**Substation inspection robot: product brief**

**Who needs it and why**
- Integrators sell inspection systems to grid companies. They need a wheeled robot that patrols outdoor substations, reads meters and measures temperatures by day and night, in place of daily rounds on foot.
- They add their own software, and often one more sensor.

**Volume and cost**
- 200 a year.
- Unit cost up to 20,000 euros; tooling up to 60,000 euros.

**Size and mass**
- At most 950 mm long, 600 mm wide and 1,150 mm high while driving, in any pose of its head.
- At most 110 kg. One person must be able to push it when it is dead.

**Driving**
- 1 m/s on the flat; slopes of 15 degrees, up and down.
- 50 mm of ground clearance.
- 5 hours on a charge.
- Some routes have magnetic strips and tags in the road; their reader must run no more than 70 mm above it. Elsewhere the robot finds its own place.

**Looking**
- Daylight and thermal cameras at least 0.8 m above ground when level, with a clear daylight view in rain.
- Turns all the way round without unwinding, at 50 degrees/s.
- Tilts from 25 degrees below level to 80 above, at 25 degrees/s.
- Carries 1 kg of customer's sensor on the head.

**Charging and service**
- Charges itself at the existing dock on its right. The dock's mouth is centred 246 mm above ground, and the contacts must reach 70 mm beyond the robot's widest fixed part.
- Charging by hand must also be possible.
- One person changes the batteries on site, with no lift over 10 kg.

**Environment and safety**
- Outdoors, -25 to 45 °C, IP55.
- Emergency stop to ISO 13850.
- Touching an obstacle at either end stops the robot.

## Design

**Drive, brake and stay on four wheels**

I size the drive for the full 110 kg. On 15 degrees the slope pulls with 110 × 9.81 × 0.259 = 279 N. Two driven wheels of 290 mm then need 279 × 0.145 / 2 = 20.2 N m each, and rolling resistance adds about 1.5. Four driven wheels would halve that, but they cost two more servo units and scrub in every turn. I take two driven wheels in front and two bought swivel casters behind.

A 200 W servo motor gives 0.64 N m. Through a 40:1 reducer at 90 per cent that is 23 N m, at 75 rpm or 1.14 m/s. The motor with brake and encoder is 136 mm long, and there are only 94 mm from the robot's middle to the reducer's output face. Two straight units therefore don't fit between the wheels, so the reducers are right-angled and the motors point forward.

The motor brake holds 0.5 × 40 / 0.9 = 22 N m at the wheel. More would be dangerous. I estimate the centre of mass at 150 mm behind the axle and 359 mm high, so the casters lift at 150 / 359 = 0.42 g. Two wheels at 22 N m brake with 303 N, which is 0.34 g at my mass budget of 90 kg. Nose down on 15 degrees the tipping moment is 303 × 0.359 = 109 N m, against 128 N m from the weight. This is why the batteries stand as far back as they go. Each brake has a hand release under the belly, so a dead robot can be pushed.

Each axle runs in two 6205 bearings, 18 mm apart between centres. A wheel carries about 367 N, or 1,100 N in a 3 g bump, 51.5 mm from the inner bearing. The outer bearing sees 1,100 × 51.5 / 18 = 3.1 kN. A side push of 550 N at the tread can add 550 × 145 / 18 = 4.4 kN. That makes 7.6 kN, only 3 per cent under the static rating of 7.8 kN, and the bumps are assumed: before release they have to be measured, or the bearings set further apart.

**A frame screwed together, not welded**

A welded steel frame would have to be bored after welding to line up the axles. I screw the frame together from 6061 plate instead: a 10 mm deck, two 12 mm cheeks and two 10 mm end plates, laser-cut or milled. The reducer's bell enters each cheek's 40 mm bore from inside and the axle housing enters it from outside, so one bore aligns both. Housings, bells, hubs and axles are turned. At 200 a year none of these parts earns a casting tool.

The strip reader hangs under the nose, 62 mm above the road. Two bent steel skids reach down to 55 mm and touch first.

**Body and bumpers within the tooling money**

An injection tool for a shell 766 mm long would take the whole tooling budget. Bent aluminium would need many welded seams. I vacuum-form the shell from ASA with 3 mm walls that lean by 3 degrees to leave the tool, and rout its openings. Only the collar round the mast is injection-moulded. Small pods, ducts and the socket flap are printed in nylon, without tools.

The bumpers are rotomoulded in HDPE. The rear one hangs on rods 380 mm apart. From 20 to -25 °C it shrinks about 380 × 45 × 0.000127 = 2.2 mm more than the aluminium plate that guides the rods. Slots 12 mm long on 9 mm spigots leave 3 mm, so the rods stay free.

**A head that turns for ever**

The camera head stands on a pedestal, which puts the lenses at 887 mm or higher. Endless turning calls for a slip ring. A 13 mm capsule fits inside the fixed pan spindle.

Tilt is the hard axis. I estimate the head at 8.4 kg, centred 123 mm from the axis, which makes 10.1 N m looking straight up. The customer's sensor with its bracket then sits 170 mm to one side of the axis and adds 1.7, so 11.8 N m in all. A planetary gear would leave all of this to a brake. A single-start worm with a lead angle of 4.9 degrees stays under a friction angle of about 6.5 and holds by itself while nothing shakes it.

Both axes use the same stepper motor, to save cost. For tilt, belt and worm give 62 / 16 × 39 = 151:1. At an estimated efficiency of 0.42, 0.25 N m becomes 15.9 N m, and 30 degrees/s take 756 rpm. Pan has 120:1 and turns at 60 degrees/s.

I would like to use the pan's bronze wheel for tilt as well. It has module 1, a 30 mm pitch radius and 8 mm of face. A 2 g bump puts 23.6 / 0.030 = 787 N on a tooth, or 787 / (8 × π × 0.125) = 251 MPa, well past the 150 MPa at which cast bronze yields. Tilt therefore gets module 1.5 with 11 mm of bearing face: 807 N and 125 MPa. With the motor stalled on the stop at 28 N m it is 148 MPa, if one tooth carries everything. That is barely below yield, and the 3 g assumed for the axles would give 187 MPa. The bump at the head and the sharing between teeth must be worked out; if they don't bring it well below yield, the wheel needs a stronger bronze. The wheels need special hobs, which I accept for the self-locking drive.

The pan housing and its covers are sand-cast, because their shape is deep and the patterns are cheap. The camera body is a sawn extrusion between two milled ends. A wiper sweeps both daylight windows.

**Finding its place**

A laser scanner sits in a tower at the tail, with its beam 764 mm up. Facing forward it would look into the pan body, which spans 631 to 809 mm, so it faces aft. Four sonars watch ahead.

**Power, dock and cables**

Two 36 V, 25 Ah packs hold 1,800 Wh, which allows 360 W for 5 hours. The listed electronics take about 93 W. One large pack would break the 10 kg limit; these weigh 9.2 kg each with their heaters and slide out through a side hatch.

An actuator with 120 mm of stroke pushes three copper blades out to the dock. Their acetal carrier has 0.25 mm of play at each side, because acetal swells in heat and damp. A capped socket behind a flap serves for charging by hand.

The stop button, the bumper switches and a plugged-in hand charger each open two contactors in series. This cuts all the drives and lets the brakes fall in without software.

Head cables climb through the pedestal, the slip ring and the hollow tilt shaft, and no loop hangs outside. Packs, shell, front panel and head each part from the frame at keyed plugs. The four power plugs on the supply board would fit one another's sockets, so each gets its own keying.

**Keeping the bay dry**

Closed wheel houses, foam round the deck, gaskets under hatch and panel, and a seal round the dock port close the body, all but the gaps round the dock carrier. Cooling air passes through two grilles backed by water-repellent mesh. Head and pan body are sealed and have membrane vents.

**Order of assembly**

Frame and drive units come first, then casters, wheel houses, charging slide, electronics and upper deck. The dressed shell is lowered on, followed by belly pan, panel, bumpers, wheels and tower. The head unit is built on the bench, where eccentrics set both worm meshes. It drops through the collar into a slit ring, and one screw, reached through the hatch, clamps it. Packs and hatch go in last, so the same way serves for repairs.

**Check against the brief**

- Length: met, 836 mm. Width: met, 520 mm over the tyres, and about 537 with the head turned and tilted down. Height: met, 960 mm level and 1,032 at the worst tilt.
- Mass: 90 kg budgeted, and nearer 97 when I add up the parts. Met on either figure; to be weighed.
- Pushing by hand: releases fitted, effort to be tested.
- Speed: met, 1.14 m/s.
- Slope: torque met, 21.7 N m at 110 kg against 23 rated and 64 peak. Brakes met at 97 kg, 17.9 N m against 22; at 110 kg they need 20.2, and the reducer's assumed losses decide, so these have to be measured before release. The margin for stopping is thin: at 97 kg the brakes need about 1.1 m from full speed, nose down. The motion board therefore holds it to 0.3 m/s down such a slope, which even at 110 kg needs 0.3² × 110 / (2 × (303 - 279)) = 0.21 m; this stop is to be tested at full load. Uphill the tyres need a friction of about 0.56, so wet slopes are to be tested.
- Ground clearance: met, 55 mm. Strip reader: met, 62 mm.
- Five hours: met on paper on the flat, where 93 W for electronics and 2 × 1.5 / 0.145 × 1.14 = 24 W for rolling leave 243 of the 360 W for losses and head motors; to be tested on hilly routes and in frost.
- Camera height: met, 887 mm.
- Pan: met, endless at 60 degrees/s; a 15 degree slope loads it with about 12 × 0.259 = 3.1 N m, against 8 rated. Tilt: met, -25 to 90 degrees at 30 degrees/s.
- Added sensor: torque met, 11.8 N m against 15 rated. Mounting met: a bracket screws to three tapped holes in the camera tube's left side, behind the lamp, and the sensor has a room 56 mm wide, 48 high and 190 long beside the hood, where it looks out over the lamp. Its corners stay within 276 mm of the pan axis in any pose, and the tower is 286 away. At 30 degrees down and aft the hood would pass the tower by only about 2 mm, so the tilt has its stop just past 25, which leaves 9. Connection missed: a supply, a port and a way in for the sensor's lead have to be worked out.
- View in rain: wiper fitted, to be tested. The thermal window isn't wiped. For the night there are a white and an infrared lamp; reading range and temperature error are to be tested.
- Dock: met, blade tips reach 80 mm beyond the tyres at 246 mm. Hand charging: met.
- Battery change: met, 9.2 kg a pack.
- -25 to 45 °C: to be tested. This chemistry shouldn't be charged below freezing, so each pack has a lock against it and a 100 W heater fed by the charger. From -25 to 5 °C a pack takes up about 9.2 × 1.0 × 30 = 276 kJ, which is 46 minutes of heating, and longer with the losses.
- IP55: missed at the dock port, the rest to be tested. The brake releases need room to turn in the belly pan, so a soft rubber ring closes the gap round each. The dock carrier leaves gaps of about 0.25 mm in its port. A lip seal must close them, and covers the carrier's cable pockets, which are open on top when it is out. The carrier's closed part is only as long as its 120 mm stroke and must grow a little, so that a lip touches it both in and out; the drag on the slide is to be tested in frost.
- Emergency stop: two-channel circuit, still to be assessed to ISO 13850. The yellow background that it asks for behind the red button isn't in the model yet and must be added.
- Stop on contact: missed for low and overhanging obstacles. The bumpers reach from 123 to 228 mm above ground in front, but only to 158 near the corners, and from 185 to 215 mm behind, and nothing below or above them is felt. What they meet is detected, but after the switch trips, 3 mm of stroke remain, enough for about 0.05 m/s. From full speed the robot needs some 0.2 m, so an obstacle that the sonars miss is hit uncushioned. Both ends need soft contact edges over their full width and height, and the nose safety-rated sensors that slow the robot to what these can absorb; ramp clearance and cost have to be worked out. The model below has none of the changes that this section still asks for, and all of them hold up its release.
- Cost and tooling: not costed; both must be priced against 20,000 and 60,000 euros before release. Formed shell, plate frame, printed small parts and shared steppers serve them.

Other trade-offs: the tilt worm locks with little margin. The tilt motor needs a spring-applied brake of at least 23.6 / 151 = 0.16 N m, or 0.23 at 3 g. Only 10 mm are free behind that motor, so the gear plate and the circuit board there must make way for the brake.

design.py (build123d, millimetres) builds the pieces and their assembly, and ends with product, the parts list, where each made piece names the folder of its shop programs. Its other words: bodies: what moves as one, the first standing still; joins: how the copies of a body hold; joints: a tree, each at 0 in the pose drawn; stops: copies that meet at the end of a range; loops: pins that close a linkage; couples: gears, screws, belts and cables; rolls: how it runs on the floor; springs: their two ends; cables: drawn only; order: each copy with the way it comes from, and how far; show: about six seconds of the product at work; along: threaded on before the wire is fixed; yearly: how many are made in a year; spec: the ratings, loads, sizes and flows of such a product; drives: what moves each axis; tools: tool points with their payload; unit: two parts of one bought reducer or screw. Part 1 of 7:

FILE: design.py
"""Wheeled substation inspection robot: two drive wheels, two casters, a pan-tilt camera head and a scanner tower."""
import math
from functools import cache

from build123d import *


def sin(angle):
    return math.sin(math.radians(angle))


def cos(angle):
    return math.cos(math.radians(angle))


def tan(angle):
    return math.tan(math.radians(angle))


def grid(dx, dy, x=0, y=0):
    """The corners of a rectangle about (x, y)."""
    return [(x + i * dx / 2, y + j * dy / 2) for i in (-1, 1) for j in (-1, 1)]


def ring(d, count, start=0, x=0, y=0):
    """Evenly spaced points on a pitch circle."""
    return [(x + d / 2 * cos(start + k * 360 / count), y + d / 2 * sin(start + k * 360 / count)) for k in range(count)]


def pair(u, v=0):
    return [(-u, v), (u, v)]


def mirrored(points):
    """A half outline completed about its second axis."""
    return points + [(-p[0], *p[1:]) for p in reversed(points) if p[0]]


CUT, COMMON = Mode.SUBTRACT, Mode.INTERSECT
SIDES = (-1, 1)  # left, right; the nose points to -x
PITCH = {2.5: 0.45, 3: 0.5, 4: 0.7, 5: 0.8, 6: 1, 8: 1.25}  # ISO 261 coarse
CLEAR = {2.5: 2.9, 3: 3.4, 4: 4.5, 5: 5.5, 6: 6.6, 8: 9}  # ISO 273 medium
CLINCH = {3: 4.2, 4: 5.4, 5: 6.4}  # holes for self-clinching nuts
LEAD_IN = -0.5  # a negative corner size is a chamfer
K6, N7, SLIP, RUN = 0.008, 0.008, 0.03, 0.06  # grip of a bearing on its shaft and in its seat; play of a pilot and of a plain bearing
BIG_KEY, DRIVE_KEY, SMALL_KEY = (8, 7, 16, 4, 3.3), (6, 6, 25, 3.5, 2.8), (5, 5, 16, 3, 2.3)  # DIN 6885: width, height, length, depth in shaft and hub

# Shell
WALL, DRAFT, EDGE_R, BLEND_R = 3, 3, 18, 8
SKIRT_Z, TAIL_SKIRT_Z, TOP_Z, HALF_W = 160, 193, 528, 232
SKIRT_STEP_X = (266, 280)
NOSE_X, KNEE_Z, KNEE_R, SLOPE, BROW_R = -260, 282, 60, 54, 45
TAIL_X, HIP_Z, SHOULDER_X = 506, 338, 282
KNEE_X = NOSE_X + (KNEE_Z - SKIRT_Z) * tan(DRAFT)
PLINTH_Z, PLINTH_X, PLINTH_HALF, PLINTH_R, PLINTH_LEAN, PLINTH_DRAFT = 493, 470, 168, 12, 8, 5
ARCH_AT, ARCH_R, ARCH_LIP_R, ARCH_OUT, ARCH_FLARE = (2, 151), 152, 162, 24, 20
BEACON_AT, BEACON_Z, BEACON_D = (-58, -146), 536, 44
PAN_X, TURRET_R, TURRET_Z, TURRET_HOLE = 62, 140, 546, 200
COLLAR_D, COLLAR_H, COLLAR_WALL = 273, 40, 2.5
GRILLE_AT, GRILLE_D, SLOT_W, SLOT_PITCH, SLOTS = (-11, 419), 104, 4, 9, 11
FAN_HOLES, GRILLE_DUCT_H, MESH_T = grid(82.5, 82.5), 11, 1  # 92 mm fan
FAN_SEAT = GRILLE_DUCT_H + MESH_T
SPEAKER_LIFT = 6  # the fan blows in at the right grille, and the air leaves round the speaker's rim by the left one
SPEAKER_SEAT = FAN_SEAT + SPEAKER_LIFT
SEAM, FOAM, FOAM_SET, FRAME_T = 1, 3, 2, 3
FRAME_BACK = WALL + FOAM_SET + FRAME_T
HATCH = [(67, 505, 28), (268, 505, 25), (474, 326, 20), (474, 236, 20), (230, 236, 20), (67, 372, 30)]
HATCH_SCREWS = [(86, 485), (254, 485), (455, 314), (455, 257), (240, 257), (86, 388)]
HATCH_LEDGE, HATCH_LUG = 10, 20  # the battery packs pass between the lugs
HATCH_FOAM, HATCH_GAP = 6, 4  # soft closed-cell EPDM
HATCH_RIB, HATCH_RIB_IN, HATCH_BAND = 18, 12.5, 52  # a flanged ring, on elastic glue, keeps the hatch's edges on the gasket
HATCH_PULL_AT, PULL_W, PULL_H, PULL_RIM = (173, 452), 98, 48, 3
EDGE_LEAN = {"left": 2 * DRAFT, "right": 2 * DRAFT, "tail": 2 * DRAFT, "front": 90 + DRAFT - SLOPE}  # a wall is routed while the shell lies on the opposite one
PANEL_TOP, PANEL_FOOT_Z, PANEL_HALF, PANEL_TAPER = 264, 186, 186, 4  # the top is measured up the slope from the knee
PANEL_PULL_V, PANEL_SCREWS_HIGH, PANEL_SCREWS_LOW = 190, pair(154, 232) + pair(161, 125), pair(165, 228)
STIFFENER, STIFFENER_V = (186, 18, 20), 226  # keeps the panel's top edge on its gasket
SONARS, POD_W, POD_H, SONAR_D = [(-125, 62), (125, 62), (-118, 214), (118, 214)], 34, 52, 18
FLAP_AT, FLAP_W, FLAP_H, FLAP_TAB, FLAP_PROUD = (-192, 240), 52, 96, 46, 2
FLAP_PIVOT, FLAP_NOSE, FLAP_LUG = (-36, -0.5), 3.5, 5
FLAP_LIP, FLAP_UNDERCUT, MAGNET, MAGNET_U = 1.2, 2.5, (4, 2), FLAP_W / 2 - 7  # a fingertip hooks the lip; the magnets hold with about 4 N
STOP_AT = (190, 150)  # 22 mm panel hole behind the collar
ANTENNAS = [(365, -148), (365, 148)]
STUB_AT, STUB_L, STUB_POD = (-172, 240, 300), 116, (30, 46)  # the hand control's antenna, on a pod ahead of the right wheel
MAIN_SWITCH_AT = (-146, -140)  # across the plinth's back, and down from its top

# Frame
DECK_Z, DECK_T, DECK_X, DECK_HALF, DECK_WAIST, WELL_NOTCH_Y = 195, 10, (-245, 478), 222, 190, 200
DECK_STEP_X = (ARCH_AT[0] - 154, ARCH_AT[0] + 154)
FLOOR_Z, DECK_MID = DECK_Z + DECK_T, DECK_Z + DECK_T / 2
TUB_X, TUB_Z, CHEEK_Y, CHEEK_T, END_T, SHEET = (-232, 56), 95, 156, 12, 10, 2
CHEEK_MID = CHEEK_Y + CHEEK_T / 2
CHEEK_SCREW_X = (-200, -130, -60, 44)
CHEEK_SCREWS = [(x, s * CHEEK_MID) for s in SIDES for x in CHEEK_SCREW_X]
NOSE_SCREWS = [(TUB_X[0] + END_T / 2, y) for y in (-140, -45, 45, 140)]
TAIL_SCREW_Y = (-135, -100, 0, 100, 135)
UPPER_T, UPPER_X, UPPER_HALF = 8, (-12, 464), 125
SHELL_PLAY = 2  # the plinth floats by this between the upper deck and the tower's foot
UPPER_Z = PLINTH_Z - WALL - SHELL_PLAY - UPPER_T
POST_D, POSTS = 25, [(x, s * y) for x, y in ((4, 105), (108, 105), (452, 50)) for s in SIDES]
BRACKET_X, NOSE_BRACKET_Y, BRACKET_REACH = (276, 388), 90, 36
GUARD_SCREW_X, GUARD_SCREW_IN, SPLASH_HALF = (-110, 0, 110), 14, 148
LINER_R, LINER_OUT, LINER_FOOT, LINER_SPLAY, TAPE_W, SKIRT_TAPE = 157, ARCH_OUT - 7, 13, 15, 10, 7
SEAL_LINER, SEAL_ARCH_Y, SEAL_NOSE_X, SEAL_TAIL_X = 148, 238, -257, 503  # foam, cut 2 larger than the gap, runs all round the deck from wheel house to wheel house
TAIL_PLATE_HALF, TAIL_PLATE_H, BUSH_SLOT, SLOT_COVER_T, SLOT_COVER_SCREWS = 208, 36, (22, 57), 7, [(-65, -8), (-65, 8)]
CORNER_SEAL_T = (TAIL_PLATE_H - DECK_T) / 2 + SKIRT_TAPE
SKID, SKID_T, SKID_X, TOW_HOLE = (128, 20, 38), 4, sum(CHEEK_SCREW_X[:2]) / 2, 14
MOTOR_WAYS, WAY_D, WAY_CABLES = [(-208, -36), (-208, 36)], 25, [(0, -6, 6), (-5, 2, 4), (3, 6, 3)]  # motor, encoder and bumper switch
GUIDE_X, GUIDE, GUIDE_SCREWS = -197, (62, 300, 31), grid(40, 260)
GUIDE_WAY, GUIDE_WAY_D = (GUIDE_X - 14, 0), 10

# Bumpers
BUMPER_WALL, BUMPER_R, BUMPER_TRAVEL = 3, 6, 8
FRONT_BUMPER_Z, FRONT_BUMPER_H, FRONT_BUMPER_DEEP, FRONT_BUMPER_HALF, FRONT_RETURN = 141, 35, 34, 240, 52
GUARD_H, GUARD_T, GUARD_HALF, GUARD_FOOT = 87, 17, 122, 172
REAR_BUMPER_Z, REAR_BUMPER_H, REAR_BUMPER_DEEP, REAR_BUMPER_HALF, REAR_RETURN = 200, 30, 22, 249, 46
ROD_D, ROD_L, BUSH_D, BUMPER_GAP, BAR_T = 12, 78, 16, 26, 4  # the bushes are long, so that a blow high on the guard does not jam them
SPIGOT_D, ROCK_PLAY = 9, 1  # a bumper rocks on its rods, so that a blow on a corner does not jam them
BUMPER_SLOT = (12, SPIGOT_D + ROCK_PLAY)  # a bumper shrinks in frost and grows in the sun without straining its rods
SPRING_D, SPRING_WIRE, SPRING_FREE = 21, 1.6, 32
FRONT_ROD_Y, FRONT_SWITCH_Y, REAR_ROD_Y, REAR_SWITCH_Y, SWITCH_L = 120, 92, 190, 118, 30

# Drive wheels; places along the axle are measured from the robot's middle
AXLE_Z, TYRE_Y, TYRE_W, TREAD_BLOCKS = 145, 200, 60, 56
RIM_D, RIM_SEAT_D, RIM_BORE, SPOKES, SPOKE_ROOT, SPOKE_TIP, SPOKE_ANGLE, DISH = 222, 212, 200, 5, 25, 43, 96, 13
CAP_D, CAP_Y, CAP_T, WHEEL_PCD, CAP_SCREW_ANGLE = 80, 240, 5, 60, 16
WHEEL_BOLTS, CAP_SCREWS = ring(WHEEL_PCD, 4, CAP_SCREW_ANGLE + 45), ring(WHEEL_PCD, 4, CAP_SCREW_ANGLE)
HUB_Y, HUB_FLANGE, HUB_L, PILOT_D = 215, 12, 19, 40
AXLE_D, AXLE_Y, AXLE_COLLAR_D, DRIVE_SHAFT_D, MOTOR_SHAFT_D = 25, 130, 32, 18, 14
AXLE_THREAD_Y = (160, 168.8)  # M20 x 1 for a KM4
AXLE_BEARING, AXLE_BEARING_Y, AXLE_SPACER = (25, 52, 15), 171, 3  # 6205
AXLE_CLIP_Y = AXLE_BEARING_Y + 2 * AXLE_BEARING[2] + AXLE_SPACER
HOUSING_Y, HOUSING_L, HOUSING_FLANGE, HOUSING_BOLTS = CHEEK_Y + CHEEK_T, 46, 8, ring(76, 4, 45)
REDUCER_Y, REDUCER_BOLTS, COUPLING_Y, COUPLING_L, COUPLING_D = 94, ring(52, 4), 100, 59, 32
DRIVE_KEY_Y, MOTOR_KEY_AT, RELEASE_X, RELEASE_D = (114, 145), -19, -154, 21
RELEASE_SEAL = (RELEASE_D - 0.6, RELEASE_D + 4, SHEET)  # a soft ring in the belly pan, in which the release turns
MOTOR_Y, MOTOR_FACE, MOTOR_W, MOTOR_L, BRAKE_L, ENCODER_L, MOTOR_BOLTS = 34, 62, 60, 78, 34, 24, ring(70, 4, 45)  # 60 mm servo flange

# Casters
CASTER_X, CASTER_Y, CASTER_R, CASTER_W, TRAIL = 430, 118, 70, 32, 40
CASTER_PLATE, CASTER_BOLTS, CASTER_PAD = (78, 100), grid(60, 80), 5
CASTER_Z = DECK_Z - CASTER_PAD

# Supply and electronics
BATTERY_X, BATTERY, PACK_PLAY = 346, (90, 336, 164), 1  # two packs, as far astern as they go: their weight keeps the casters down in a stop
PACK_X, PACK_SOCKET, PACK_PLUG = [BATTERY_X + s * BATTERY[0] / 2 for s in SIDES], (-20, 142), (32, 24, 20)
TRAY_LIFT, TRAY_H, APRON_Y = 40, 28, -204  # the tray's floor runs out level with the hatch's sill, so the packs slide in and out
TRAY_Z, TRAY_SCREWS = FLOOR_Z + TRAY_LIFT, [(x, s * y) for x, y in ((276, 150), (376, 150), (420, 40)) for s in SIDES]
PACK_Z, KEEPER_L, KEEPER_Y, KEEPER_SCREWS = TRAY_Z + SHEET, 160, -BATTERY[1] / 2 - FOAM_SET, pair(50, -190)
STRAP, STRAP_Y = (216, 30, 3), 100
STRAP_H, STRAP_SCREWS = TRAY_LIFT + SHEET + BATTERY[2] + 2 * FOAM_SET, grid(STRAP[0] - 16, 2 * STRAP_Y, BATTERY_X)
PLUG_PLATE_X, PLUG_PLATE_Y, PLUG_PLATE_T, PLUG_Z = (139, 249), -123, 4, 450  # it hangs behind the hatch, ahead of the packs' lane
PLUG_PLATE_SCREWS, PLUG_L = [(x, PLUG_PLATE_Y + 22) for x in (176, 213)], 40
PLUG_X, PLUG_D = (158, 195, 231), (23, 16, 20)  # pan-tilt unit, shell, manual charging: no plug fits another's socket
FUSES, FUSES_X, BRANCH_X, FUSES_Z = (44, 76, 30), 196, 116, 402
BOX_X, BOX, MOUNT_H = -125, (150, 280, 72), 15
BOX_Z, BOX_MOUNTS = FLOOR_Z + MOUNT_H, grid(124, 150)
LID_SCREWS, GROMMETS = pair(81, 62), [(54 * k, 38) for k in range(-2, 3)]
FRONT_GROMMETS = [(-y, z) for y, z in GROMMETS[3:]]
BOARD_T, BOARD_LIFT = 1.6, 6
POWER_BOARD, POWER_BOARD_Y, MOTION_BOARD, MOTION_BOARD_Y, HEAD_BOARD = (104, 140), -54, (104, 104), 78, (108, 58)
POWER_PLUGS = {"battery": (30, -54, 90), "socket": (-34, -58, 90), "dock": (-34, -40, 90), "switched": (-44, -19, 90), "head": (42, -8, 90), "scanner": (42, 12, 90), "computer": (42, 36, 90),
               "network": (42, 49, 90), "motion": (-26, 62, 0), "service": (10, -62, 90)}  # x, y, angle
MOTION_PLUGS = {"supply": (-29, -46, 0), "inertial": (-8, -46, 0), "drivers": (10, -46, 0), "link": (28, -46, 0), "sonars": (-45, -28, 90), "guide": (-45, -9, 90), "front left": (-45, 10, 90),
                "front right": (-45, 26, 90), "stop": (-30, 45, 0), "beacon": (-9, 45, 0), "fan": (9, 45, 0), "safety": (28, 45, 0), "pan-tilt": (45, -33, 90), "slide": (45, -10, 90),
                "rear left": (45, 28, 90), "rear right": (45, 13, 90), "interlock": (-30, 35, 0), "packs": (28, 35, 0)}
HEAD_PLUGS = {"pan": (-49, 0, 270), "tilt": (49, 0, 90), "slip ring": (-33, -24, 0), "switches": (-14, -24, 0), "head": (12, -24, 0)}
DRIVER, DRIVER_X, DRIVER_Y = (76, 118, 34), 56, 68
CONTACTOR, CONTACTORS, IMU, IMU_AT = (44, 70, 50), [(-20, -50, 180), (-18, -142, 90)], (40, 56, 22), (-20, 50)  # x, y, angle
RESISTOR, RESISTORS = (30, 70, 16), [(DRIVER_X, -143, 270), (DRIVER_X, 143, 90), (-20, 3, 90)]  # each driver's brake resistor, and the precharge
SAFETY, SAFETY_X = (23, 120, 86), 108
SHELF_X, SHELF, SHELF_T, SHELF_LIFT = 187, (132, 346), 4, 90
SHELF_POSTS = grid(118, 300, SHELF_X)
COMPUTER, COMPUTER_Y, ETHERNET, ETHERNET_Y, RADIO, RADIO_Y = (104, 184, 58), -80, (96, 70, 30), 51, (100, 76, 32), 130

# Charging slide
SLIDE_X, SLIDE_Y, SLIDE_Z, STROKE = 196, -4, 246, 120
SLIDE_BASE_Y, SLIDE_BASE_W, SLIDE_BASE_T = (-200, 204), 84, 5
SLIDE_BASE_Z = FLOOR_Z + MOUNT_H + SLIDE_BASE_T - SLIDE_Z
SLIDE_MOUNTS, PORT, PORT_SEAL_T = [(0, -150), (0, 140)], (68, 34), 10
CARRIER_W, CARRIER_H, CARRIER_Y, CARRIER_STEP, CARRIER_NOSE = 62, 28, (50, 202), 34, (2, 8)
CARRIER_PLAY = (0.25, 0.15)  # at each side, and above and below: acetal swells in heat and damp
SUPPORT_Y, SUPPORT_ENDS, SUPPORT_H = 182, (-20, 39), 24  # the guide reaches to the port, and the carrier stops it like a plug
SUPPORT_SCREWS = grid(74, 24)
PUSH_PIN_Y, PUSH_ROD_D, CLEVIS_W, CLEVIS_SCREWS = (-182, 62), 18, 46, [(-7, 0), (7, 0)]
BLADE, BLADE_X, BLADE_SCREW_Y, DOCK_SWITCH_X, DOCK_SWITCH_Z = (9, 50, 3), (-12, 0, 12), (182, 194), 23.5, -4.5
LEAD_WAYS, LEAD_D, PILOT_WAY, PILOT_WAY_D = pair(14.8, 4), 3.8, (14.8, 9.5), 2  # each core is sealed into its hole

# Tower
TOWER_X, TOWER_L, TOWER_HALF, TOWER_H, TOWER_R, TOWER_BROW = 350, 100, 76, 290, 4, 120
TOWER_FOOT_H, TOWER_CAP_H, CHANNEL_HALF, CHANNEL_SIDE, CHANNEL_DEEP = 21, 21, 46, 14, 3
TOWER_Z = PLINTH_Z + SHELL_PLAY + TOWER_FOOT_H
NOTCH_X, NOTCH_Z, NOTCH_R = 105, 248, 24
SCANNER_BOLTS, SCANNER_SCREWS = [(21, 185), (21, 256)], grid(120, 108, 0, 221)
TOWER_BACK_SCREWS, TOWER_BACK_H = [(88, 47), (88, 98)], 138
TOWER_BOLTS, TOWER_WAY = grid(72, 124, TOWER_L / 2), 24
TOWER_SLEEVE_D, TOWER_HOLE = 12, 16  # the tower stands on the upper deck by four sleeves, clear of the shell

# Pan-tilt unit; heights are measured from the tilt axis
TILT_Z, PAN_POSE, TILT_RANGE = 750, -20, (-25, 90)
FOOT_Z, FOOT_H, FOOT_D, FOOT_BOLTS, FOOT_SUNK, FOOT_SKIRT = -162, 19, 122, ring(95, 4, 45), 3, (136, 13)
PEDESTAL_D, PEDESTAL_BORE, PEDESTAL_H, FOOT_PILOT, PEDESTAL_PILOT = 110, 80, TILT_Z + FOOT_Z - UPPER_Z - UPPER_T, 82, 94
# The unit drops through the collar into a slit ring under the upper deck. A pin in the slit clocks it, and one screw, which faces the hatch, clamps it
CLAMP_D, CLAMP_T, CLAMP_LUG, CLAMP_SCREW_X, CLAMP_SLIT, CLAMP_FIXINGS, CLAMP_SUNK = 132, 25, 16, 68, 6.2, ring(113, 8)[3:6], 7.5
CLOCK_PIN, CLOCK_PIN_Z = (6, 10), -UPPER_T - 6
UPSTAND_D, UPSTAND_H, COLLAR_SEAL = PEDESTAL_D + 2 * SHELL_PLAY, 7, (PEDESTAL_D - 5, PEDESTAL_D + 12, 10)  # the foot's skirt overlaps the upstand, and the pedestal slides in the seal
NECK_D, NECK_Z, NECK_FLANGE_D, NECK_SEAT_Z, NECK_SCREWS = 56, -142, 80, -112, ring(72, 4, 45)
NECK_PILOT = 64  # the pan wheel passes through its bore
PAN_BEARING, PAN_BEARING_Z, PAN_SPACER = (25, 47, 12), -133, 6  # 6005
PAN_WHEEL_Z = PAN_BEARING_Z + 2 * PAN_BEARING[2] + PAN_SPACER
SPINDLE_D, SPINDLE_BORE, SPINDLE_TOP, SPINDLE_SCREWS = 30, 13, -66, ring(44, 4)
SPINDLE_FLANGE, FOOT_WEB, SPINDLE_GROOVE_Z = (56, 8), 8, -147.5
BODY_HALF, BODY_DEEP, BODY_Z, BODY_R, CAST_DRAFT = 86, 43, (-119, 59), 15, 1.5
ROOM_HALF, ROOM_Z, RIB_X, RIB_Z = 76, (-105, 49), 64.5, (-47.5, -26)
GASKET, GASKET_SET, SEAL_T = 1.5, 1.2, 1
CORD, GROOVE_DEEP, GROOVE_W, RING_LEAD_IN = 1.5, 1.15, 2, 1.3  # static O-rings
NECK_GROOVE_Z, CARRIER_GROOVE_X, HEAD_CABLE_Y = -109.5, 80.5, 2.1
COVER_WALL, COVER_DEEP, COVER_BROW, COVER_CREASE = 4, 27, 9, -35
COVER_PAD, COVER_PAD_Z, COVER_RAMP, BODY_BREATHER = (88, 38, 3), -58, 10, (52, -20)
COVER_SCREW_X, COVER_SCREW_Z, COVER_SEATS = 67, (-99, 38), (19, 5)
COVER_SCREWS_LOW, COVER_SCREWS_HIGH = (pair(COVER_SCREW_X, z) for z in COVER_SCREW_Z)
BOSS_R, LAND_D = 5.5, 8  # each cover is screwed to four bosses of the housing; a land round each screw sets the gasket's squeeze
BOSS_X, BOSS_Z = COVER_SCREW_X - BOSS_R, (COVER_SCREW_Z[0] + BOSS_R, COVER_SCREW_Z[1] - BOSS_R)
PLATE_Y, PLATE_T = 33, 6
# Each gear plate slides on a dowel. One eccentric shifts it sideways and sets the pan mesh, the other lifts it and sets the tilt mesh; their screws lock them
PLATE_SCREW, PLATE_DOWEL, ADJUSTERS, ADJUSTER_SLOTS = (-68, -34), (-68, -57), [(-68, -82), (70, -35)], (90, 0)
THROW, ECCENTRIC_D, ECCENTRIC_HEAD = 0.25, 6.5, (10, 8, 3)  # the head's diameter, flats and height
PAN_MESH, TILT_MESH = 0, 1  # both are run in, and packed with synthetic worm-gear grease
MODULE, TEETH, FACE_W, WORM_L = (1, 1.5), (60, 39), (8, 14), (22, 30)  # pan and tilt; the tilt's teeth carry the head's weight over bumps
CENTRES, WHEEL_D, WHEEL_L, THROAT_Z, WHEEL_SCREW_Z = 38, 63.5, 26, (21, 18), (10, 5)
WORM_D = [2 * CENTRES - m * teeth for m, teeth in zip(MODULE, TEETH)]
WORM_CHAMFER = [2.5 * m for m in MODULE]  # to below the root, so that the thread ends in no feather edge
BACKLASH = [0.04 * m for m in MODULE]  # it comes off the worm alone, and is 0.08 and 0.12 degrees at the wheel
WORM_LEAD, LEAD_ANGLE = [math.pi * m for m in MODULE], [math.degrees(math.atan(m / d)) for m, d in zip(MODULE, WORM_D)]
WORM_BEARING, WORM_SHOULDER = (8, 22, 7), 30  # 608
SHIM = 0.3  # behind a sliding outer ring; picked from 0.1 to 0.5 for an end play of 0.02
BELT_CENTRES, BELT_W, MOTOR_TEETH, PULLEY_TEETH, PULLEY_Y = (42.5, 32.7), (6, 10), (20, 16), (40, 62), 43.5  # pan and tilt: belts GT2-146 and GT2-150
TILT_WHEEL_X = 52
TILT_BELT_LEAN, MOTOR_BAY_X = 3.7, 77  # the tilt motor stands clear of the pan wheel on one side and of the cast wall on the other
WORMS = [(-CENTRES, PAN_WHEEL_Z + THROAT_Z[PAN_MESH]), (TILT_WHEEL_X, -CENTRES)]
STEPPERS = [(WORMS[0][0], WORMS[0][1] + BELT_CENTRES[0]), (WORMS[1][0] + BELT_CENTRES[1] * sin(TILT_BELT_LEAN), WORMS[1][1] - BELT_CENTRES[1] * cos(TILT_BELT_LEAN))]
STEPPER_L, NEMA_17 = 44, grid(31, 31)
TILT_BEARING, TILT_BEARING_X, TILT_BORE = (20, 32, 7), 73, 11  # 6804
CARRIER_SEAT_X, CARRIER_FLANGE_D, CARRIER_SCREWS = 83, 62, ring(51, 3, 90)
TRIP_X, TRIP_R, TRIP_T, STOP_BAR_Z, TILT_SWITCH_Z = 22, 26, 8, 28, 14
STOP_BAR_D, STOP_LAND, TILT_OVERRUN = 12, 3, 1  # the stop takes the head before the hood reaches the tower or the cradle the rear cover
HOME_SWITCH_Z, HEAD_BOARD_Z, RING_ARM_Z, RING_SCREWS = -93, -46, -57, ring(18, 3, 90)
HOME_SWITCH_Y, TILT_SWITCH_Y, SHORT_SWITCH_L = 23.3, 25, 20
ARM_X, ARM_T, ARM_R, CRADLE_T, CRADLE_HALF, ARM_SCREW_Y = 89, 10, 30, 10, 55, (-40, 0, 40)

# Camera head
HEAD_Z, HEAD_HALF, HEAD_EAVE, CROWN, HEAD_R, HEAD_WALL = 87, 110, 195, 5, 20, 3.5
FACE_Y, BEZEL_T, BACK_Y, BACK_T = -165, 20, 140, 10
BEZEL_RECESSES, RECESS_D, RECESS_DEEP = pair(85, 8), 9, 3
TUBE_Y = (FACE_Y + BEZEL_T + GASKET_SET, BACK_Y - BACK_T - GASKET_SET)
RAIL_X, RAIL_H, HOOD_GAP, HOOD_RAIL_H = 62, 7, 5, 12
HOOD_Y, HOOD_HALF, HOOD_SKIRT_Z, HOOD_SCREW_Y, HOOD_BUFFER_Y = (-188, 146), 116, 150, (-100, 90), -170
TIE_RODS = [(s * 97, z) for s in SIDES for z in (100, 182)]
CRADLE_SCREWS, SLED_SCREWS = grid(2 * RAIL_X, 70), grid(2 * RAIL_X, 24, 0, -92)
WIPER_Z, WIPER_L, WIPER_PARK, WIPER_SHAFT_D = 106, 88, 5, 6
WIPER_H, WIPER_LIFT, KNUCKLE, KNUCKLE_X, KNUCKLE_GAP, TONGUE_W = 10, 5, (21, 2.2), 17, 1.2, 4
WIPER_BLADE_L, BLADE_PIVOT = 62, (55, 2.6)
ARM_SPRING, ARM_SPRING_AT = (4, 0.5, 13), (9, 7.1)  # diameter, wire and free length: 7 N on the arm's heel, 1 N on the blade
WINDOW = mirrored([(12, 124, 14), (26, 100, 16), (90, 100, 28), (90, 187, 62), (0, 194, 380)])
EYES, PANE_T = [(-56, 137, 50), (56, 137, 52), (0, 162, 32)], 3  # zoom camera, thermal imager, wide camera
WINDOW_T, PANE_LAP, PANE_BED, PANE_JOINT = 6, 3, 0.5, 1  # each pane lies flush, on sealing tape in a stepped seat, with a silicone joint round its rim
LAMP_X, LAMP_Z, LAMP_D, LAMP_L, LAMP_BORE, LAMP_RING_T, LAMP_SCREWS = 148, 116, 66, 97, 44, 7, ring(55, 4, 45)
LAMP_BRACKET_T, LAMP_FIX_Y, LAMP_MOUNTS = 6, (-125, -90), [(-53, LAMP_Z), (-31, LAMP_Z)]
SENSOR_MOUNTS, SENSOR_AT = [(y, LAMP_Z) for y in (0, 40, 80)], (152, -35, 170)  # for the bracket of an added sensor, and where the two have their centre of mass
DUCT_PORT_Z, DUCT_SCREWS = LAMP_Z, [(-27, 28), (27, 28)]
SLED_Y, SLED_T, SLED_POSTS = -127, 3, [(s * x, z) for s in SIDES for x, z in ((95, 126), (76, 181))]
CRANK, ROCKER, LINK, LINK_Y = 8.5, 10, 25, -137.7  # the blade sweeps 116 degrees, over both daylight panes
CAMERAS = [(52, 60, 110, 44), (56, 60, 80, 44), (36, 36, 30, 24)]  # width, height, length, barrel
CAMERA_SCREWS = [[(s * (w / 2 - 4), s * (h / 2 - 4)) for s in SIDES] for w, h, _, _ in CAMERAS]
MICROPHONE_AT, HEAD_BREATHER, WIPER_MOTOR_SCREWS = (-30, -135), (36, -95), [(-8.5, 0), (8.5, 0)]
JUNCTION, JUNCTION_Y = (50, 2 * RAIL_X + 10, 16), 85
CRANK_X = math.sqrt(ROCKER**2 - CRANK**2)
PARK_SENSOR, PARK_SENSOR_X, PARK_SCREWS = (11, 25, 6), CRANK + 10.5, [(0, -8), (0, 8)]  # it sees a magnet in the crank's rim when the arm is parked


# Planes

def level(z):
    return Plane.XY.offset(z)


def under(z):
    """Looks down; its second axis is -y."""
    return Plane((0, 0, z), (1, 0, 0), (0, 0, -1))


def front(y):
    """Looks toward -y; its axes are x and z."""
    return Plane.XZ.offset(-y)


def back(y):
    """Looks toward +y; its axes are x and -z."""
    return Plane((0, y, 0), (1, 0, 0), (0, 1, 0))


def across(x, way=1):
    """Looks along x; its axes are way * y and z."""
    return Plane((x, 0, 0), (0, way, 0), (way, 0, 0))


def radial(angle, r):
    """Looks away from the z axis; its second axis is z."""
    return Plane(Rot(0, 0, angle) * across(r).location)


def flipped(points):
    return [(a, -b) for a, b in points]


def spots(plane, points=((0, 0),)):
    return [plane.location * Pos(*p) for p in points]


def flank(side):
    """The shell's side wall, seen from outside."""
    return Plane((0, side * (HALF_W + SKIRT_Z * tan(DRAFT)), 0), (-side, 0, 0), (0, side * cos(DRAFT), sin(DRAFT)))


LEFT = flank(-1)
NOSE = Plane((NOSE_X - SKIRT_Z * tan(DRAFT), 0, 0), (0, -1, 0), (-cos(DRAFT), 0, sin(DRAFT)))
TAIL = Plane((TAIL_X + SKIRT_Z * tan(DRAFT), 0, 0), (0, 1, 0), (cos(DRAFT), 0, sin(DRAFT)))
RAMP = Plane((KNEE_X, 0, KNEE_Z), (0, -1, 0), (-sin(SLOPE), 0, cos(SLOPE)))
PLINTH_BACK = Plane((PLINTH_X, 0, PLINTH_Z), (0, 1, 0), (cos(PLINTH_LEAN), 0, sin(PLINTH_LEAN)))


# Sketches

def outline(points):
    """A closed outline through (u, v) or (u, v, corner): a radius, or a chamfer if negative."""
    corners = []
    for before, here, after in zip(points[-1:] + points[:-1], points, points[1:] + points[:1]):
        p, size = Vector(*here[:2]), here[2] if len(here) > 2 else 0
        a, b = (Vector(*before[:2]) - p).normalized(), (Vector(*after[:2]) - p).normalized()
        half = a.get_angle(b) / 2
        reach = size / tan(half) if size > 0 else -size
        crest = p + (a + b).normalized() * (size / sin(half) - size) if size > 0 else None
        corners.append((p + a * reach, crest, p + b * reach))
    with BuildSketch() as sketch:
        with BuildLine():
            for (start, crest, end), following in zip(corners, corners[1:] + corners[:1]):
                if crest is not None:
                    ThreePointArc(start, crest, end)
                elif (end - start).length > 1e-6:
                    Line(start, end)
                if (following[0] - end).length > 1e-6:
                    Line(end, following[0])
        make_face()
    return sketch.sketch


def rectangle(w, h, r=0, at=(0, 0)):
    return outline([(at[0] + i * w / 2, at[1] + j * h / 2, r) for i, j in ((-1, -1), (1, -1), (1, 1), (-1, 1))])


def circles(d, points=((0, 0),)):
    with BuildSketch() as sketch:
        with Locations(*points):
            Circle(d / 2)
    return sketch.sketch


def grown(shape, by):
    with BuildSketch() as sketch:
        add(shape)
        offset(amount=by)
    return sketch.sketch


def strip(points, t, r):
    """The section of a bent sheet: one face runs through the points, and the metal lies to its left. r is the inside radius, unless a point has its own."""
    path = [Vector(*p[:2]) for p in points]
    ways = [(b - a).normalized() for a, b in zip(path, path[1:])]
    near, far = [], []
    for given, p, a, b in zip(points, path, ways[:1] + ways, ways + ways[-1:]):
        inner, turn = given[2] if len(given) > 2 else r, a.cross(b).Z
        radii = (0, 0) if abs(turn) < 1e-9 else (inner + t, inner) if turn > 0 else (inner, inner + t)
        q = p + Vector(-a.Y - b.Y, a.X + b.X) * (t / (1 + a.dot(b)))
        near.append((p.X, p.Y, radii[0]))
        far.append((q.X, q.Y, radii[1]))
    return outline(near + far[::-1])


# Features, added to the part that is being built

def pad(plane, sketch, amount, mode=Mode.ADD, taper=0):
    extrude(plane * sketch, amount=abs(amount), dir=plane.z_dir * math.copysign(1, amount), taper=taper, mode=mode)


def block(x, y, z, r=0, mode=Mode.ADD):
    pad(level(z[0]), rectangle(x[1] - x[0], y[1] - y[0], r, (sum(x) / 2, sum(y) / 2)), z[1] - z[0], mode)


def turned(points, mode=Mode.ADD):
    """A body of revolution about z through (diameter, z) or (diameter, z, corner)."""
    revolve(Plane.XZ * outline([(p[0] / 2, *p[1:]) for p in points]), Axis.Z, mode=mode)


def holes(plane, points, d, depth):
    pad(plane, circles(d, points), -depth, CUT)


def tapped(plane, points, d, depth):
    """Blind threads, drilled three pitches deeper."""
    holes(plane, points, d, depth)
    holes(plane, points, round(d - PITCH[d], 2), depth + 3 * PITCH[d])


def counterbored(plane, points, d, depth, head, sunk):
    holes(plane, points, CLEAR[d], depth)
    holes(plane, points, head, sunk)


def countersunk(plane, points, d, depth):
    """For ISO 10642 heads."""
    holes(plane, points, CLEAR[d], depth)
    with Locations(*spots(plane, points)):
        Cone(d / 2, 1.12 * d, 0.62 * d, align=(Align.CENTER, Align.CENTER, Align.MAX), mode=CUT)


def o_ring_groove(d, z):
    turned([(d - 2 * GROOVE_DEEP, z - GROOVE_W / 2), (d + 1, z - GROOVE_W / 2), (d + 1, z + GROOVE_W / 2), (d - 2 * GROOVE_DEEP, z + GROOVE_W / 2)], CUT)


def o_ring_bore(plane, d, depth):
    holes(plane, CENTRE, d, depth)
    with Locations(plane):
        Cone(d / 2, d / 2 + RING_LEAD_IN * tan(30), RING_LEAD_IN, align=(Align.CENTER, Align.CENTER, Align.MAX), mode=CUT)


def keyseat(d, z, key):
    pad(across(d / 2 - key[3]), rectangle(key[0], key[2], key[0] / 2, (0, z)), key[1], CUT)


def keyway(d, length, key):
    block((0, d / 2 + key[4]), (-key[0] / 2, key[0] / 2), (0, length), mode=CUT)


CENTRE = [(0, 0)]


# Shell and what it carries

@cache
def hull(inset):
    """The faceted main body, smaller all round by the inset."""
    low = SKIRT_Z - 60
    spread = (SKIRT_Z - low) * tan(DRAFT)
    profile = outline([(NOSE_X - spread, low), (TAIL_X + spread, low), (TAIL_X - (HIP_Z - SKIRT_Z) * tan(DRAFT), HIP_Z, BROW_R), (SHOULDER_X, TOP_Z, BROW_R),
                       (KNEE_X + (TOP_Z - KNEE_Z) / tan(SLOPE), TOP_Z, BROW_R), (KNEE_X, KNEE_Z, KNEE_R)])
    foot = HALF_W + SKIRT_Z * tan(DRAFT) - inset / cos(DRAFT)
    with BuildPart() as part:
        pad(front(300), grown(profile, -inset) if inset else profile, 600)
        pad(across(-300), outline(mirrored([(foot, 0), (foot - 600 * tan(DRAFT), 600)])), 900, COMMON)
        fillet([e for e in part.edges() if abs(e.center().Y) > 100 and e.center().Z > low + 20], EDGE_R - inset)
    return part.part


def plinth(inset):
    with BuildPart() as part:
        sides, end = ([(size + drop * tan(lean) - inset / cos(lean), PLINTH_Z - drop) for drop in (180, inset)] for size, lean in ((PLINTH_HALF, PLINTH_DRAFT), (PLINTH_X, PLINTH_LEAN)))
        pad(across(200), outline(mirrored(sides)), 400)
        pad(front(HALF_W), outline([(200, end[0][1]), *end, (200, end[1][1])]), 2 * HALF_W, COMMON)
        fillet([e for e in part.edges() if e.center().Z > HIP_Z and e.center().X > 250], PLINTH_R - inset)
    return part.part


def mound(r, height, lean, edge, inset):
    """A cone with a rounded rim, hanging from z = 0."""
    top = r + inset * tan(lean) - inset / cos(lean)
    with BuildPart() as part:
        turned([(0, -inset), (2 * top, -inset, edge - inset), (2 * (top + (height - inset) * tan(lean)), -height), (0, -height)])
    return part.part


@cache
def skin(inset):
    """The formed shape: its outside at inset 0, its tool at the wall's thickness."""
    with BuildPart() as part:
        add(hull(inset))
        swellings = [flank(s).location * Pos(-s * ARCH_AT[0], ARCH_AT[1], ARCH_OUT) * Rot(0, 0, -90) * mound(ARCH_LIP_R, ARCH_OUT + 10, ARCH_FLARE, 8, inset) for s in SIDES]
        for swelling in [*swellings, Pos(PAN_X, 0, TURRET_Z) * mound(TURRET_R, 60, 8, 8, inset)]:
            before = split(part.part, level(SKIRT_Z - 20), mode=Mode.PRIVATE)
            swelling = split(swelling, level(SKIRT_Z - 20), mode=Mode.PRIVATE)
            add(before, mode=Mode.REPLACE)
            add(swelling)
            fillet([e for e in new_edges(before, swelling, combined=part.part) if e.center().Z > SKIRT_Z], BLEND_R + inset)
        for boss, blend in ((plinth(inset), 6), (Pos(*BEACON_AT, BEACON_Z) * mound(BEACON_D / 2 + 3, 60, 14, 7, inset), 3)):
            before = part.part
            add(boss)
            fillet(new_edges(before, boss, combined=part.part), blend + inset)
        split(bisect_by=level(SKIRT_Z - 2 * inset))
    return part.part


def grille_slots(side):
    rows = [(k - SLOTS // 2) * SLOT_PITCH for k in range(SLOTS)]
    return [rectangle(round(math.sqrt(GRILLE_D**2 - 4 * v * v)), SLOT_W, SLOT_W / 2, (-side * GRILLE_AT[0], GRILLE_AT[1] + v)) for v in rows]


def flap_outline(gap, nose, lugs=0):
    u, v, tab = FLAP_W / 2 + gap, FLAP_H / 2 + gap, FLAP_TAB / 2 + gap - lugs
    return outline([(u, -v, 9 + gap), (u, v, 9 + gap), (-u, v, 9 + gap), (-u, tab), (nose, tab, 2.5), (nose, -tab, 2.5), (-u, -tab), (-u, -v, 9 + gap)])


def panel_edge(v, grow):
    return PANEL_HALF + grow - v * tan(PANEL_TAPER)


def panel_outline(grow, foot=None):
    """The front panel, seen square to the slope."""
    top = PANEL_TOP + grow
    return outline(mirrored([*(foot or [(panel_edge(-150, grow), -150, 5)]), (panel_edge(top, grow), top, 15 + max(grow, 0))]))


def shell_openings():
    """For each wall: its plane, how far the cuts reach outside and inside it, and their outlines."""
    walls = {"top": (level(TURRET_Z), 1, WALL + 1, [circles(TURRET_HOLE, [(PAN_X, 0)])])}
    for side, name in zip(SIDES, ("left", "right")):
        step = [(SKIRT_STEP_X[0] - 4, SKIRT_Z - 10), (SKIRT_STEP_X[1], TAIL_SKIRT_Z, 18), (TAIL_X + 10, TAIL_SKIRT_Z), (TAIL_X + 10, SKIRT_Z - 10)]
        arch = circles(2 * ARCH_R, [(-side * ARCH_AT[0], ARCH_AT[1] + ARCH_OUT * tan(2 * DRAFT))])
        cuts = [arch, outline([(-side * p[0], *p[1:]) for p in step]), *grille_slots(side)]
        walls[name] = (flank(side), ARCH_OUT + 1, 10, cuts)
    walls["left"][3].extend([grown(outline(HATCH), SEAM), Pos(*FLAP_AT) * flap_outline(SEAM, FLAP_PIVOT[0] - FLAP_NOSE)])
    walls["right"][3].append(rectangle(*PORT, 4, (-SLIDE_X, SLIDE_Z + 1)))
    sill = RAMP.to_local_coords(NOSE.from_local_coords((0, PANEL_FOOT_Z - SEAM)))
    foot = [(panel_edge(sill.Y, SEAM), sill.Y + sill.Z * tan(EDGE_LEAN["front"]), 6), (panel_edge(0, SEAM), 0)]
    walls["front"] = (RAMP, 1, 85, [panel_outline(SEAM, foot)])
    notch = [p for y, r in ((REAR_ROD_Y, 13), (REAR_SWITCH_Y, 7)) for p in ((y + r, TAIL_SKIRT_Z), (y + r, REAR_BUMPER_Z + r, 5), (y - r, REAR_BUMPER_Z + r, 5), (y - r, TAIL_SKIRT_Z))]
    walls["tail"] = (TAIL, 1, 10, [outline(mirrored([(HALF_W + 10, SKIRT_Z - 10), (HALF_W + 10, TAIL_SKIRT_Z), *notch]))])
    return walls


def router_view(name, plane):
    lean = EDGE_LEAN.get(name, 0)
    return Plane(plane.origin, plane.x_dir, plane.z_dir * cos(lean) - plane.y_dir * sin(lean))


def shell_holes():
    """Drilled holes: plane, places, diameter."""
    return [(level(TOP_Z), [STOP_AT], 22.5), (level(BEACON_Z), [BEACON_AT], 22.5),
            (level(PLINTH_Z), ANTENNAS, 12.5), (level(PLINTH_Z), [(TOWER_X + x, y) for x, y in TOWER_BOLTS], TOWER_HOLE), (level(PLINTH_Z), [(TOWER_X + TOWER_L / 2, 0)], TOWER_WAY),
            (PLINTH_BACK, [MAIN_SWITCH_AT], 19.5), (flank(1), [(-STUB_AT[0], STUB_AT[2] - 28)], 12.5)]

def make_shell():
    with BuildPart() as part:
        add(skin(0))
        add(skin(WALL), mode=CUT)
        for name, (plane, outside, inside, cuts) in shell_openings().items():
            way = router_view(name, plane).z_dir
            extrude([Pos(way * outside) * (plane * c.face()) for c in cuts], amount=outside + inside, dir=-way, mode=CUT)
        extrude([f for plane, points, d in shell_holes() for f in (plane.offset(1) * circles(d, points)).faces()], amount=-WALL - 2, mode=CUT)
    return part.part


def pull_opening(at):
    return rectangle(PULL_W - 2 * PULL_RIM + 0.6, PULL_H - 2 * PULL_RIM + 0.6, 4, at)


def make_hatch():
    with BuildPart() as part:
        pad(Plane.XY, outline(HATCH), -WALL)
        pad(Plane.XY, pull_opening(HATCH_PULL_AT), -WALL, CUT)
        holes(Plane.XY, HATCH_SCREWS, CLEAR[4], WALL)
    return part.part


def make_hatch_stiffener():
    corners, screws, clear = [Vector(p[:2]) for p in HATCH], [Vector(p) for p in HATCH_SCREWS], HATCH_LUG / 2 + 2
    edge = outline([p[:2] for p in HATCH])
    with BuildPart() as part:
        pad(Plane.XY, grown(edge, -HATCH_RIB_IN - 2 * SHEET), -SHEET)
        pad(Plane.XY, grown(grown(edge, -HATCH_BAND - 12), 12), -SHEET, CUT)
        pad(Plane.XY, grown(pull_opening(HATCH_PULL_AT), 1.5), -SHEET, CUT)
        holes(Plane.XY, HATCH_SCREWS, 2 * clear, SHEET)
        for k in range(len(HATCH)):
            along = (corners[k] - corners[k - 1]).normalized()
            inward = Vector(along.Y, -along.X)
            start, end = ((screws[i] - corners[k - 1]).dot(along) - s * (clear + 1) for i, s in zip((k - 1, k), SIDES))
            if end - start > 100:
                pad(Plane(corners[k - 1] + along * start + inward * HATCH_RIB_IN, inward, along), strip([(0, HATCH_RIB), (0, 0), (3 * SHEET, 0)], SHEET, SHEET), end - start)
    return part.part


def make_hatch_shim():  # rubber, which takes up the shell's growth in the sun
    with BuildPart() as part:
        pad(Plane.XY, grown(outline(HATCH), 6.5), -HATCH_GAP)
        pad(Plane.XY, grown(outline(HATCH), SEAM), -HATCH_GAP, CUT)
    return part.part


def hatch_ring(t, grow, hole):
    with BuildSketch() as opening:
        add(grown(outline(HATCH), -HATCH_LEDGE))
        for corner, screw in zip(HATCH, HATCH_SCREWS):
            SlotCenterPoint(corner[:2], screw, HATCH_LUG, mode=CUT)
    with BuildPart() as part:
        pad(Plane.XY, grown(outline(HATCH), grow), -t)
        pad(Plane.XY, opening.sketch, -t, CUT)
        holes(Plane.XY, HATCH_SCREWS, hole, t)
    return part.part


def make_hatch_frame():
    return hatch_ring(FRAME_T, 6.5, CLINCH[4])


def make_hatch_gasket():
    return hatch_ring(HATCH_FOAM, -SEAM, 5)


def nose_sheet(depth, t, grow, hole=None):
    """A sheet that follows the nose and the slope, its face at a depth under the shell's."""
    knee = Vector(KNEE_X, 0, KNEE_Z) - (NOSE.z_dir + RAMP.z_dir) * (depth / (1 + NOSE.z_dir.dot(RAMP.z_dir)))
    top, foot = RAMP.from_local_coords((0, PANEL_TOP + grow + 1, -depth)), NOSE.from_local_coords((0, PANEL_FOOT_Z - grow, -depth))
    with BuildPart() as part:
        pad(front(HALF_W), strip([(p.X, p.Z) for p in (top, knee, foot)], t, KNEE_R - depth - t), 2 * HALF_W)
        pad(RAMP.offset(1), panel_outline(grow), -100, COMMON)
        fillet([e for e in part.edges() if abs(e.length - t) < 0.1 and e.center().Z < foot.Z + 1], 7)
        if hole:
            holes(RAMP, PANEL_SCREWS_HIGH, hole, 10)
            holes(NOSE, PANEL_SCREWS_LOW, hole, 10)
    return part.part


def make_front_panel():
    with BuildPart() as part:
        add(nose_sheet(0, WALL, 0, CLEAR[4] + 0.5))
        pad(RAMP, pull_opening((0, PANEL_PULL_V)), -WALL, CUT)
        for at in SONARS:
            pad(RAMP, rectangle(POD_W + 0.5, POD_H + 0.5, POD_W / 2 + 0.25, at), -WALL, CUT)
    return part.part


def make_panel_stiffener():
    length, foot, deep = STIFFENER
    with BuildPart() as part:
        pad(across(-length / 2), strip([(0, deep), (0, 0), (foot, 0)], SHEET, SHEET), length)
    return part.part


def make_panel_shim():
    with BuildPart() as part:
        add(nose_sheet(WALL, FOAM_SET, 12))
        add(nose_sheet(WALL - 1, FOAM_SET + 2, 2 * SEAM), mode=CUT)
    return part.part


def panel_ring(depth, t, grow, hole):
    with BuildPart() as part:
        add(nose_sheet(depth, t, grow, hole))
        pad(RAMP, outline(mirrored([(160, 26, 6), (143, PANEL_TOP - 14, 6)])), -10, CUT)
    return part.part


def make_panel_frame():
    return panel_ring(WALL + FOAM_SET, FRAME_T, 12, CLINCH[4])


def make_panel_gasket():
    with BuildPart() as part:
        add(panel_ring(WALL + FOAM_SET - FOAM, FOAM, -SEAM, 5))
        add(nose_sheet(1, FOAM + 2, -31), mode=CUT)
    return part.part


def make_pull():
    w, h = PULL_W - 2 * PULL_RIM, PULL_H - 2 * PULL_RIM
    with BuildPart() as part:
        pad(Plane.XY, rectangle(PULL_W, PULL_H, 7), 1.5)
        chamfer(part.edges().group_by(Axis.Z)[-1], 0.5)
        pad(Plane.XY, rectangle(w, h, 4), -18)
        pad(level(-1), rectangle(w - 4, h - 4, 2), -15, CUT)
        pad(level(2), rectangle(w - 4, h / 2, 2, (0, 2 - h / 4)), -4, CUT)
    return part.part


POD_FACE = Plane((0, 0, 0), (1, 0, 0), (0, -cos(SLOPE), sin(SLOPE)))  # looks straight ahead


def make_sonar_pod():
    with BuildPart() as part:
        pad(Plane.XY, rectangle(POD_W, POD_H, POD_W / 2), -WALL)
        pad(level(-WALL), rectangle(POD_W + 8, POD_H + 8, POD_W / 2 + 4), -10)
        pad(POD_FACE, circles(SONAR_D + 9), 30, CUT)
        pad(POD_FACE.offset(2), circles(SONAR_D + 6), -20)
        holes(POD_FACE.offset(2), CENTRE, SONAR_D + 0.3, 40)
    return part.part


def make_antenna_pod():
    """Its origin is the antenna's seat; its open back lies on the shell's flank."""
    w, h = STUB_POD
    with BuildPart() as part:
        pad(across(-w / 2), outline([(-30, 0), (14, 0), (14, 10 - h), (-30, -h - 6)]), w)
        fillet([e for e in part.edges() if e.center().Y > -29], 4)
        block((WALL - w / 2, w / 2 - WALL), (-35, 14 - WALL), (12 - h, -WALL), 2, CUT)
        pad(Plane(Pos(-Vector(STUB_AT)) * flank(1).location), rectangle(1000, 1000), -30, CUT)
        holes(Plane.XY, CENTRE, 12.5, WALL)
    return part.part


def make_flap():
    knuckle = FLAP_TAB / 2 - FLAP_LUG - 0.3
    with BuildPart() as part:
        pad(level(-WALL), flap_outline(0, FLAP_PIVOT[0] - 1, FLAP_LUG + 0.5), WALL + FLAP_PROUD)
        chamfer(part.edges().group_by(Axis.Z)[-1], 0.4)
        block((FLAP_W / 2 - FLAP_UNDERCUT, FLAP_W), (-FLAP_H / 2, FLAP_H / 2), (-WALL, FLAP_PROUD - FLAP_LIP), mode=CUT)
        pad(front(knuckle), circles(WALL + FLAP_PROUD - 0.1, [FLAP_PIVOT]), 2 * knuckle)
        holes(front(-FLAP_H / 2), [FLAP_PIVOT], 2.3, FLAP_H)
        holes(under(-WALL), [(MAGNET_U, 0)], MAGNET[0] + 0.2, MAGNET[1])
    return part.part


def make_socket_well():
    u = FLAP_PIVOT[0]
    with BuildPart() as part:
        pad(level(-WALL), flap_outline(5, u - FLAP_NOSE - 3.5), -22)
        pad(level(-WALL), flap_outline(SEAM, u - FLAP_NOSE), -19, CUT)
        block((FLAP_W / 2 - 11, FLAP_W / 2 + 2), (-6, 6), (-WALL - 20, -WALL), 2)
        holes(level(-WALL), [(MAGNET_U, 0)], MAGNET[0] + 0.2, MAGNET[1])
        for y in (FLAP_TAB / 2, FLAP_LUG - FLAP_TAB / 2):
            pad(front(y), outline([(u - 2.5, -WALL - 20), (u + 2.5, -WALL - 20), (u + 2.5, FLAP_PROUD, 2.5), (u - 2.5, FLAP_PROUD, 2.5)]), FLAP_LUG)
            block((u - 5, u + 2.5), (y - FLAP_LUG - 1.5, y + 1.5), (-WALL - 20, -WALL - 1))
        holes(front(-FLAP_H / 2), [FLAP_PIVOT], 2.2, FLAP_H)
        holes(level(-WALL), [(-4, 0)], 20.5, 30)
    return part.part


def make_port_seal():  # between the shell and the slide's guide
    with BuildPart() as part:
        pad(Plane.XY, grown(rectangle(*PORT, 4), 12), -PORT_SEAL_T)
        pad(Plane.XY, rectangle(*PORT, 4), -PORT_SEAL_T, CUT)
    return part.part


def make_grille_duct():
    with BuildPart() as part:
        pad(Plane.XY, rectangle(GRILLE_D + 10, GRILLE_D + 10, 30), GRILLE_DUCT_H)
        turned([(0, 0), (GRILLE_D + 1, 0), (88, GRILLE_DUCT_H), (0, GRILLE_DUCT_H)], CUT)
        holes(level(GRILLE_DUCT_H), FAN_HOLES, 2.8, GRILLE_DUCT_H)
    return part.part


def collar_body():
    d, rim = COLLAR_D, UPSTAND_D + 2 * COLLAR_WALL
    with BuildPart() as part:
        turned([(0, 0), (d, 0), (d - 2, 12), (d - 5, 12), (d - 13, COLLAR_H, 17), (rim, COLLAR_H, 1), (rim - 0.5, COLLAR_H + UPSTAND_H), (0, COLLAR_H + UPSTAND_H)])
    return part.part


def make_collar():
    d, top, (_, seat, deep) = COLLAR_D - 2 * COLLAR_WALL, COLLAR_H - COLLAR_WALL, COLLAR_SEAL
    with BuildPart() as part:
        add(collar_body())
        turned([(0, 0), (d - 4, 0), (d - 5, 12, 20), (d - 12.5, top, 14.5), (seat + 3.2, top, 0.6), (seat + 2.9, top - deep), (seat + 0.3, top - deep), (seat, top),
                (UPSTAND_D + 0.4, top), (UPSTAND_D, COLLAR_H + UPSTAND_H), (0, COLLAR_H + UPSTAND_H)], CUT)
    return part.part


def make_collar_seal():
    return sleeve(*COLLAR_SEAL)


def bumper_beam(inset, deep, half, back_to, end_t, height):
    """A beam whose back lies on x = 0 and whose ends turn back past it."""
    plan = mirrored([(half - inset, inset - deep, 22 - inset), (half - inset, back_to - inset, 7 - inset), (half - end_t + inset, back_to - inset, 7 - inset), (half - end_t + inset, -inset, 12 + inset)])
    with BuildPart() as part:
        pad(level(inset - height / 2), outline([(x, y, r) for y, x, r in plan]), height - 2 * inset)
        fillet(part.edges().group_by(Axis.Z)[0] + part.edges().group_by(Axis.Z)[-1], BUMPER_R - inset)
    return part.part


def front_bumper_body(inset):
    with BuildPart() as guard:
        pad(across(1 - FRONT_BUMPER_DEEP + inset), outline(mirrored([(GUARD_FOOT + 8 - inset, 0), (GUARD_HALF - inset / 2, GUARD_H - inset, 20 - inset)])), GUARD_T - 2 * inset)
        fillet([e for k in (0, -1) for e in guard.edges().group_by(Axis.X)[k] if e.center().Z > 1], BUMPER_R - inset)
    with BuildPart() as part:
        add(bumper_beam(inset, FRONT_BUMPER_DEEP, FRONT_BUMPER_HALF, FRONT_RETURN, 36, FRONT_BUMPER_H))
        add(guard.part)
    return part.part


def rear_bumper_body(inset):
    return bumper_beam(inset, REAR_BUMPER_DEEP, REAR_BUMPER_HALF, REAR_RETURN, 16, REAR_BUMPER_H)
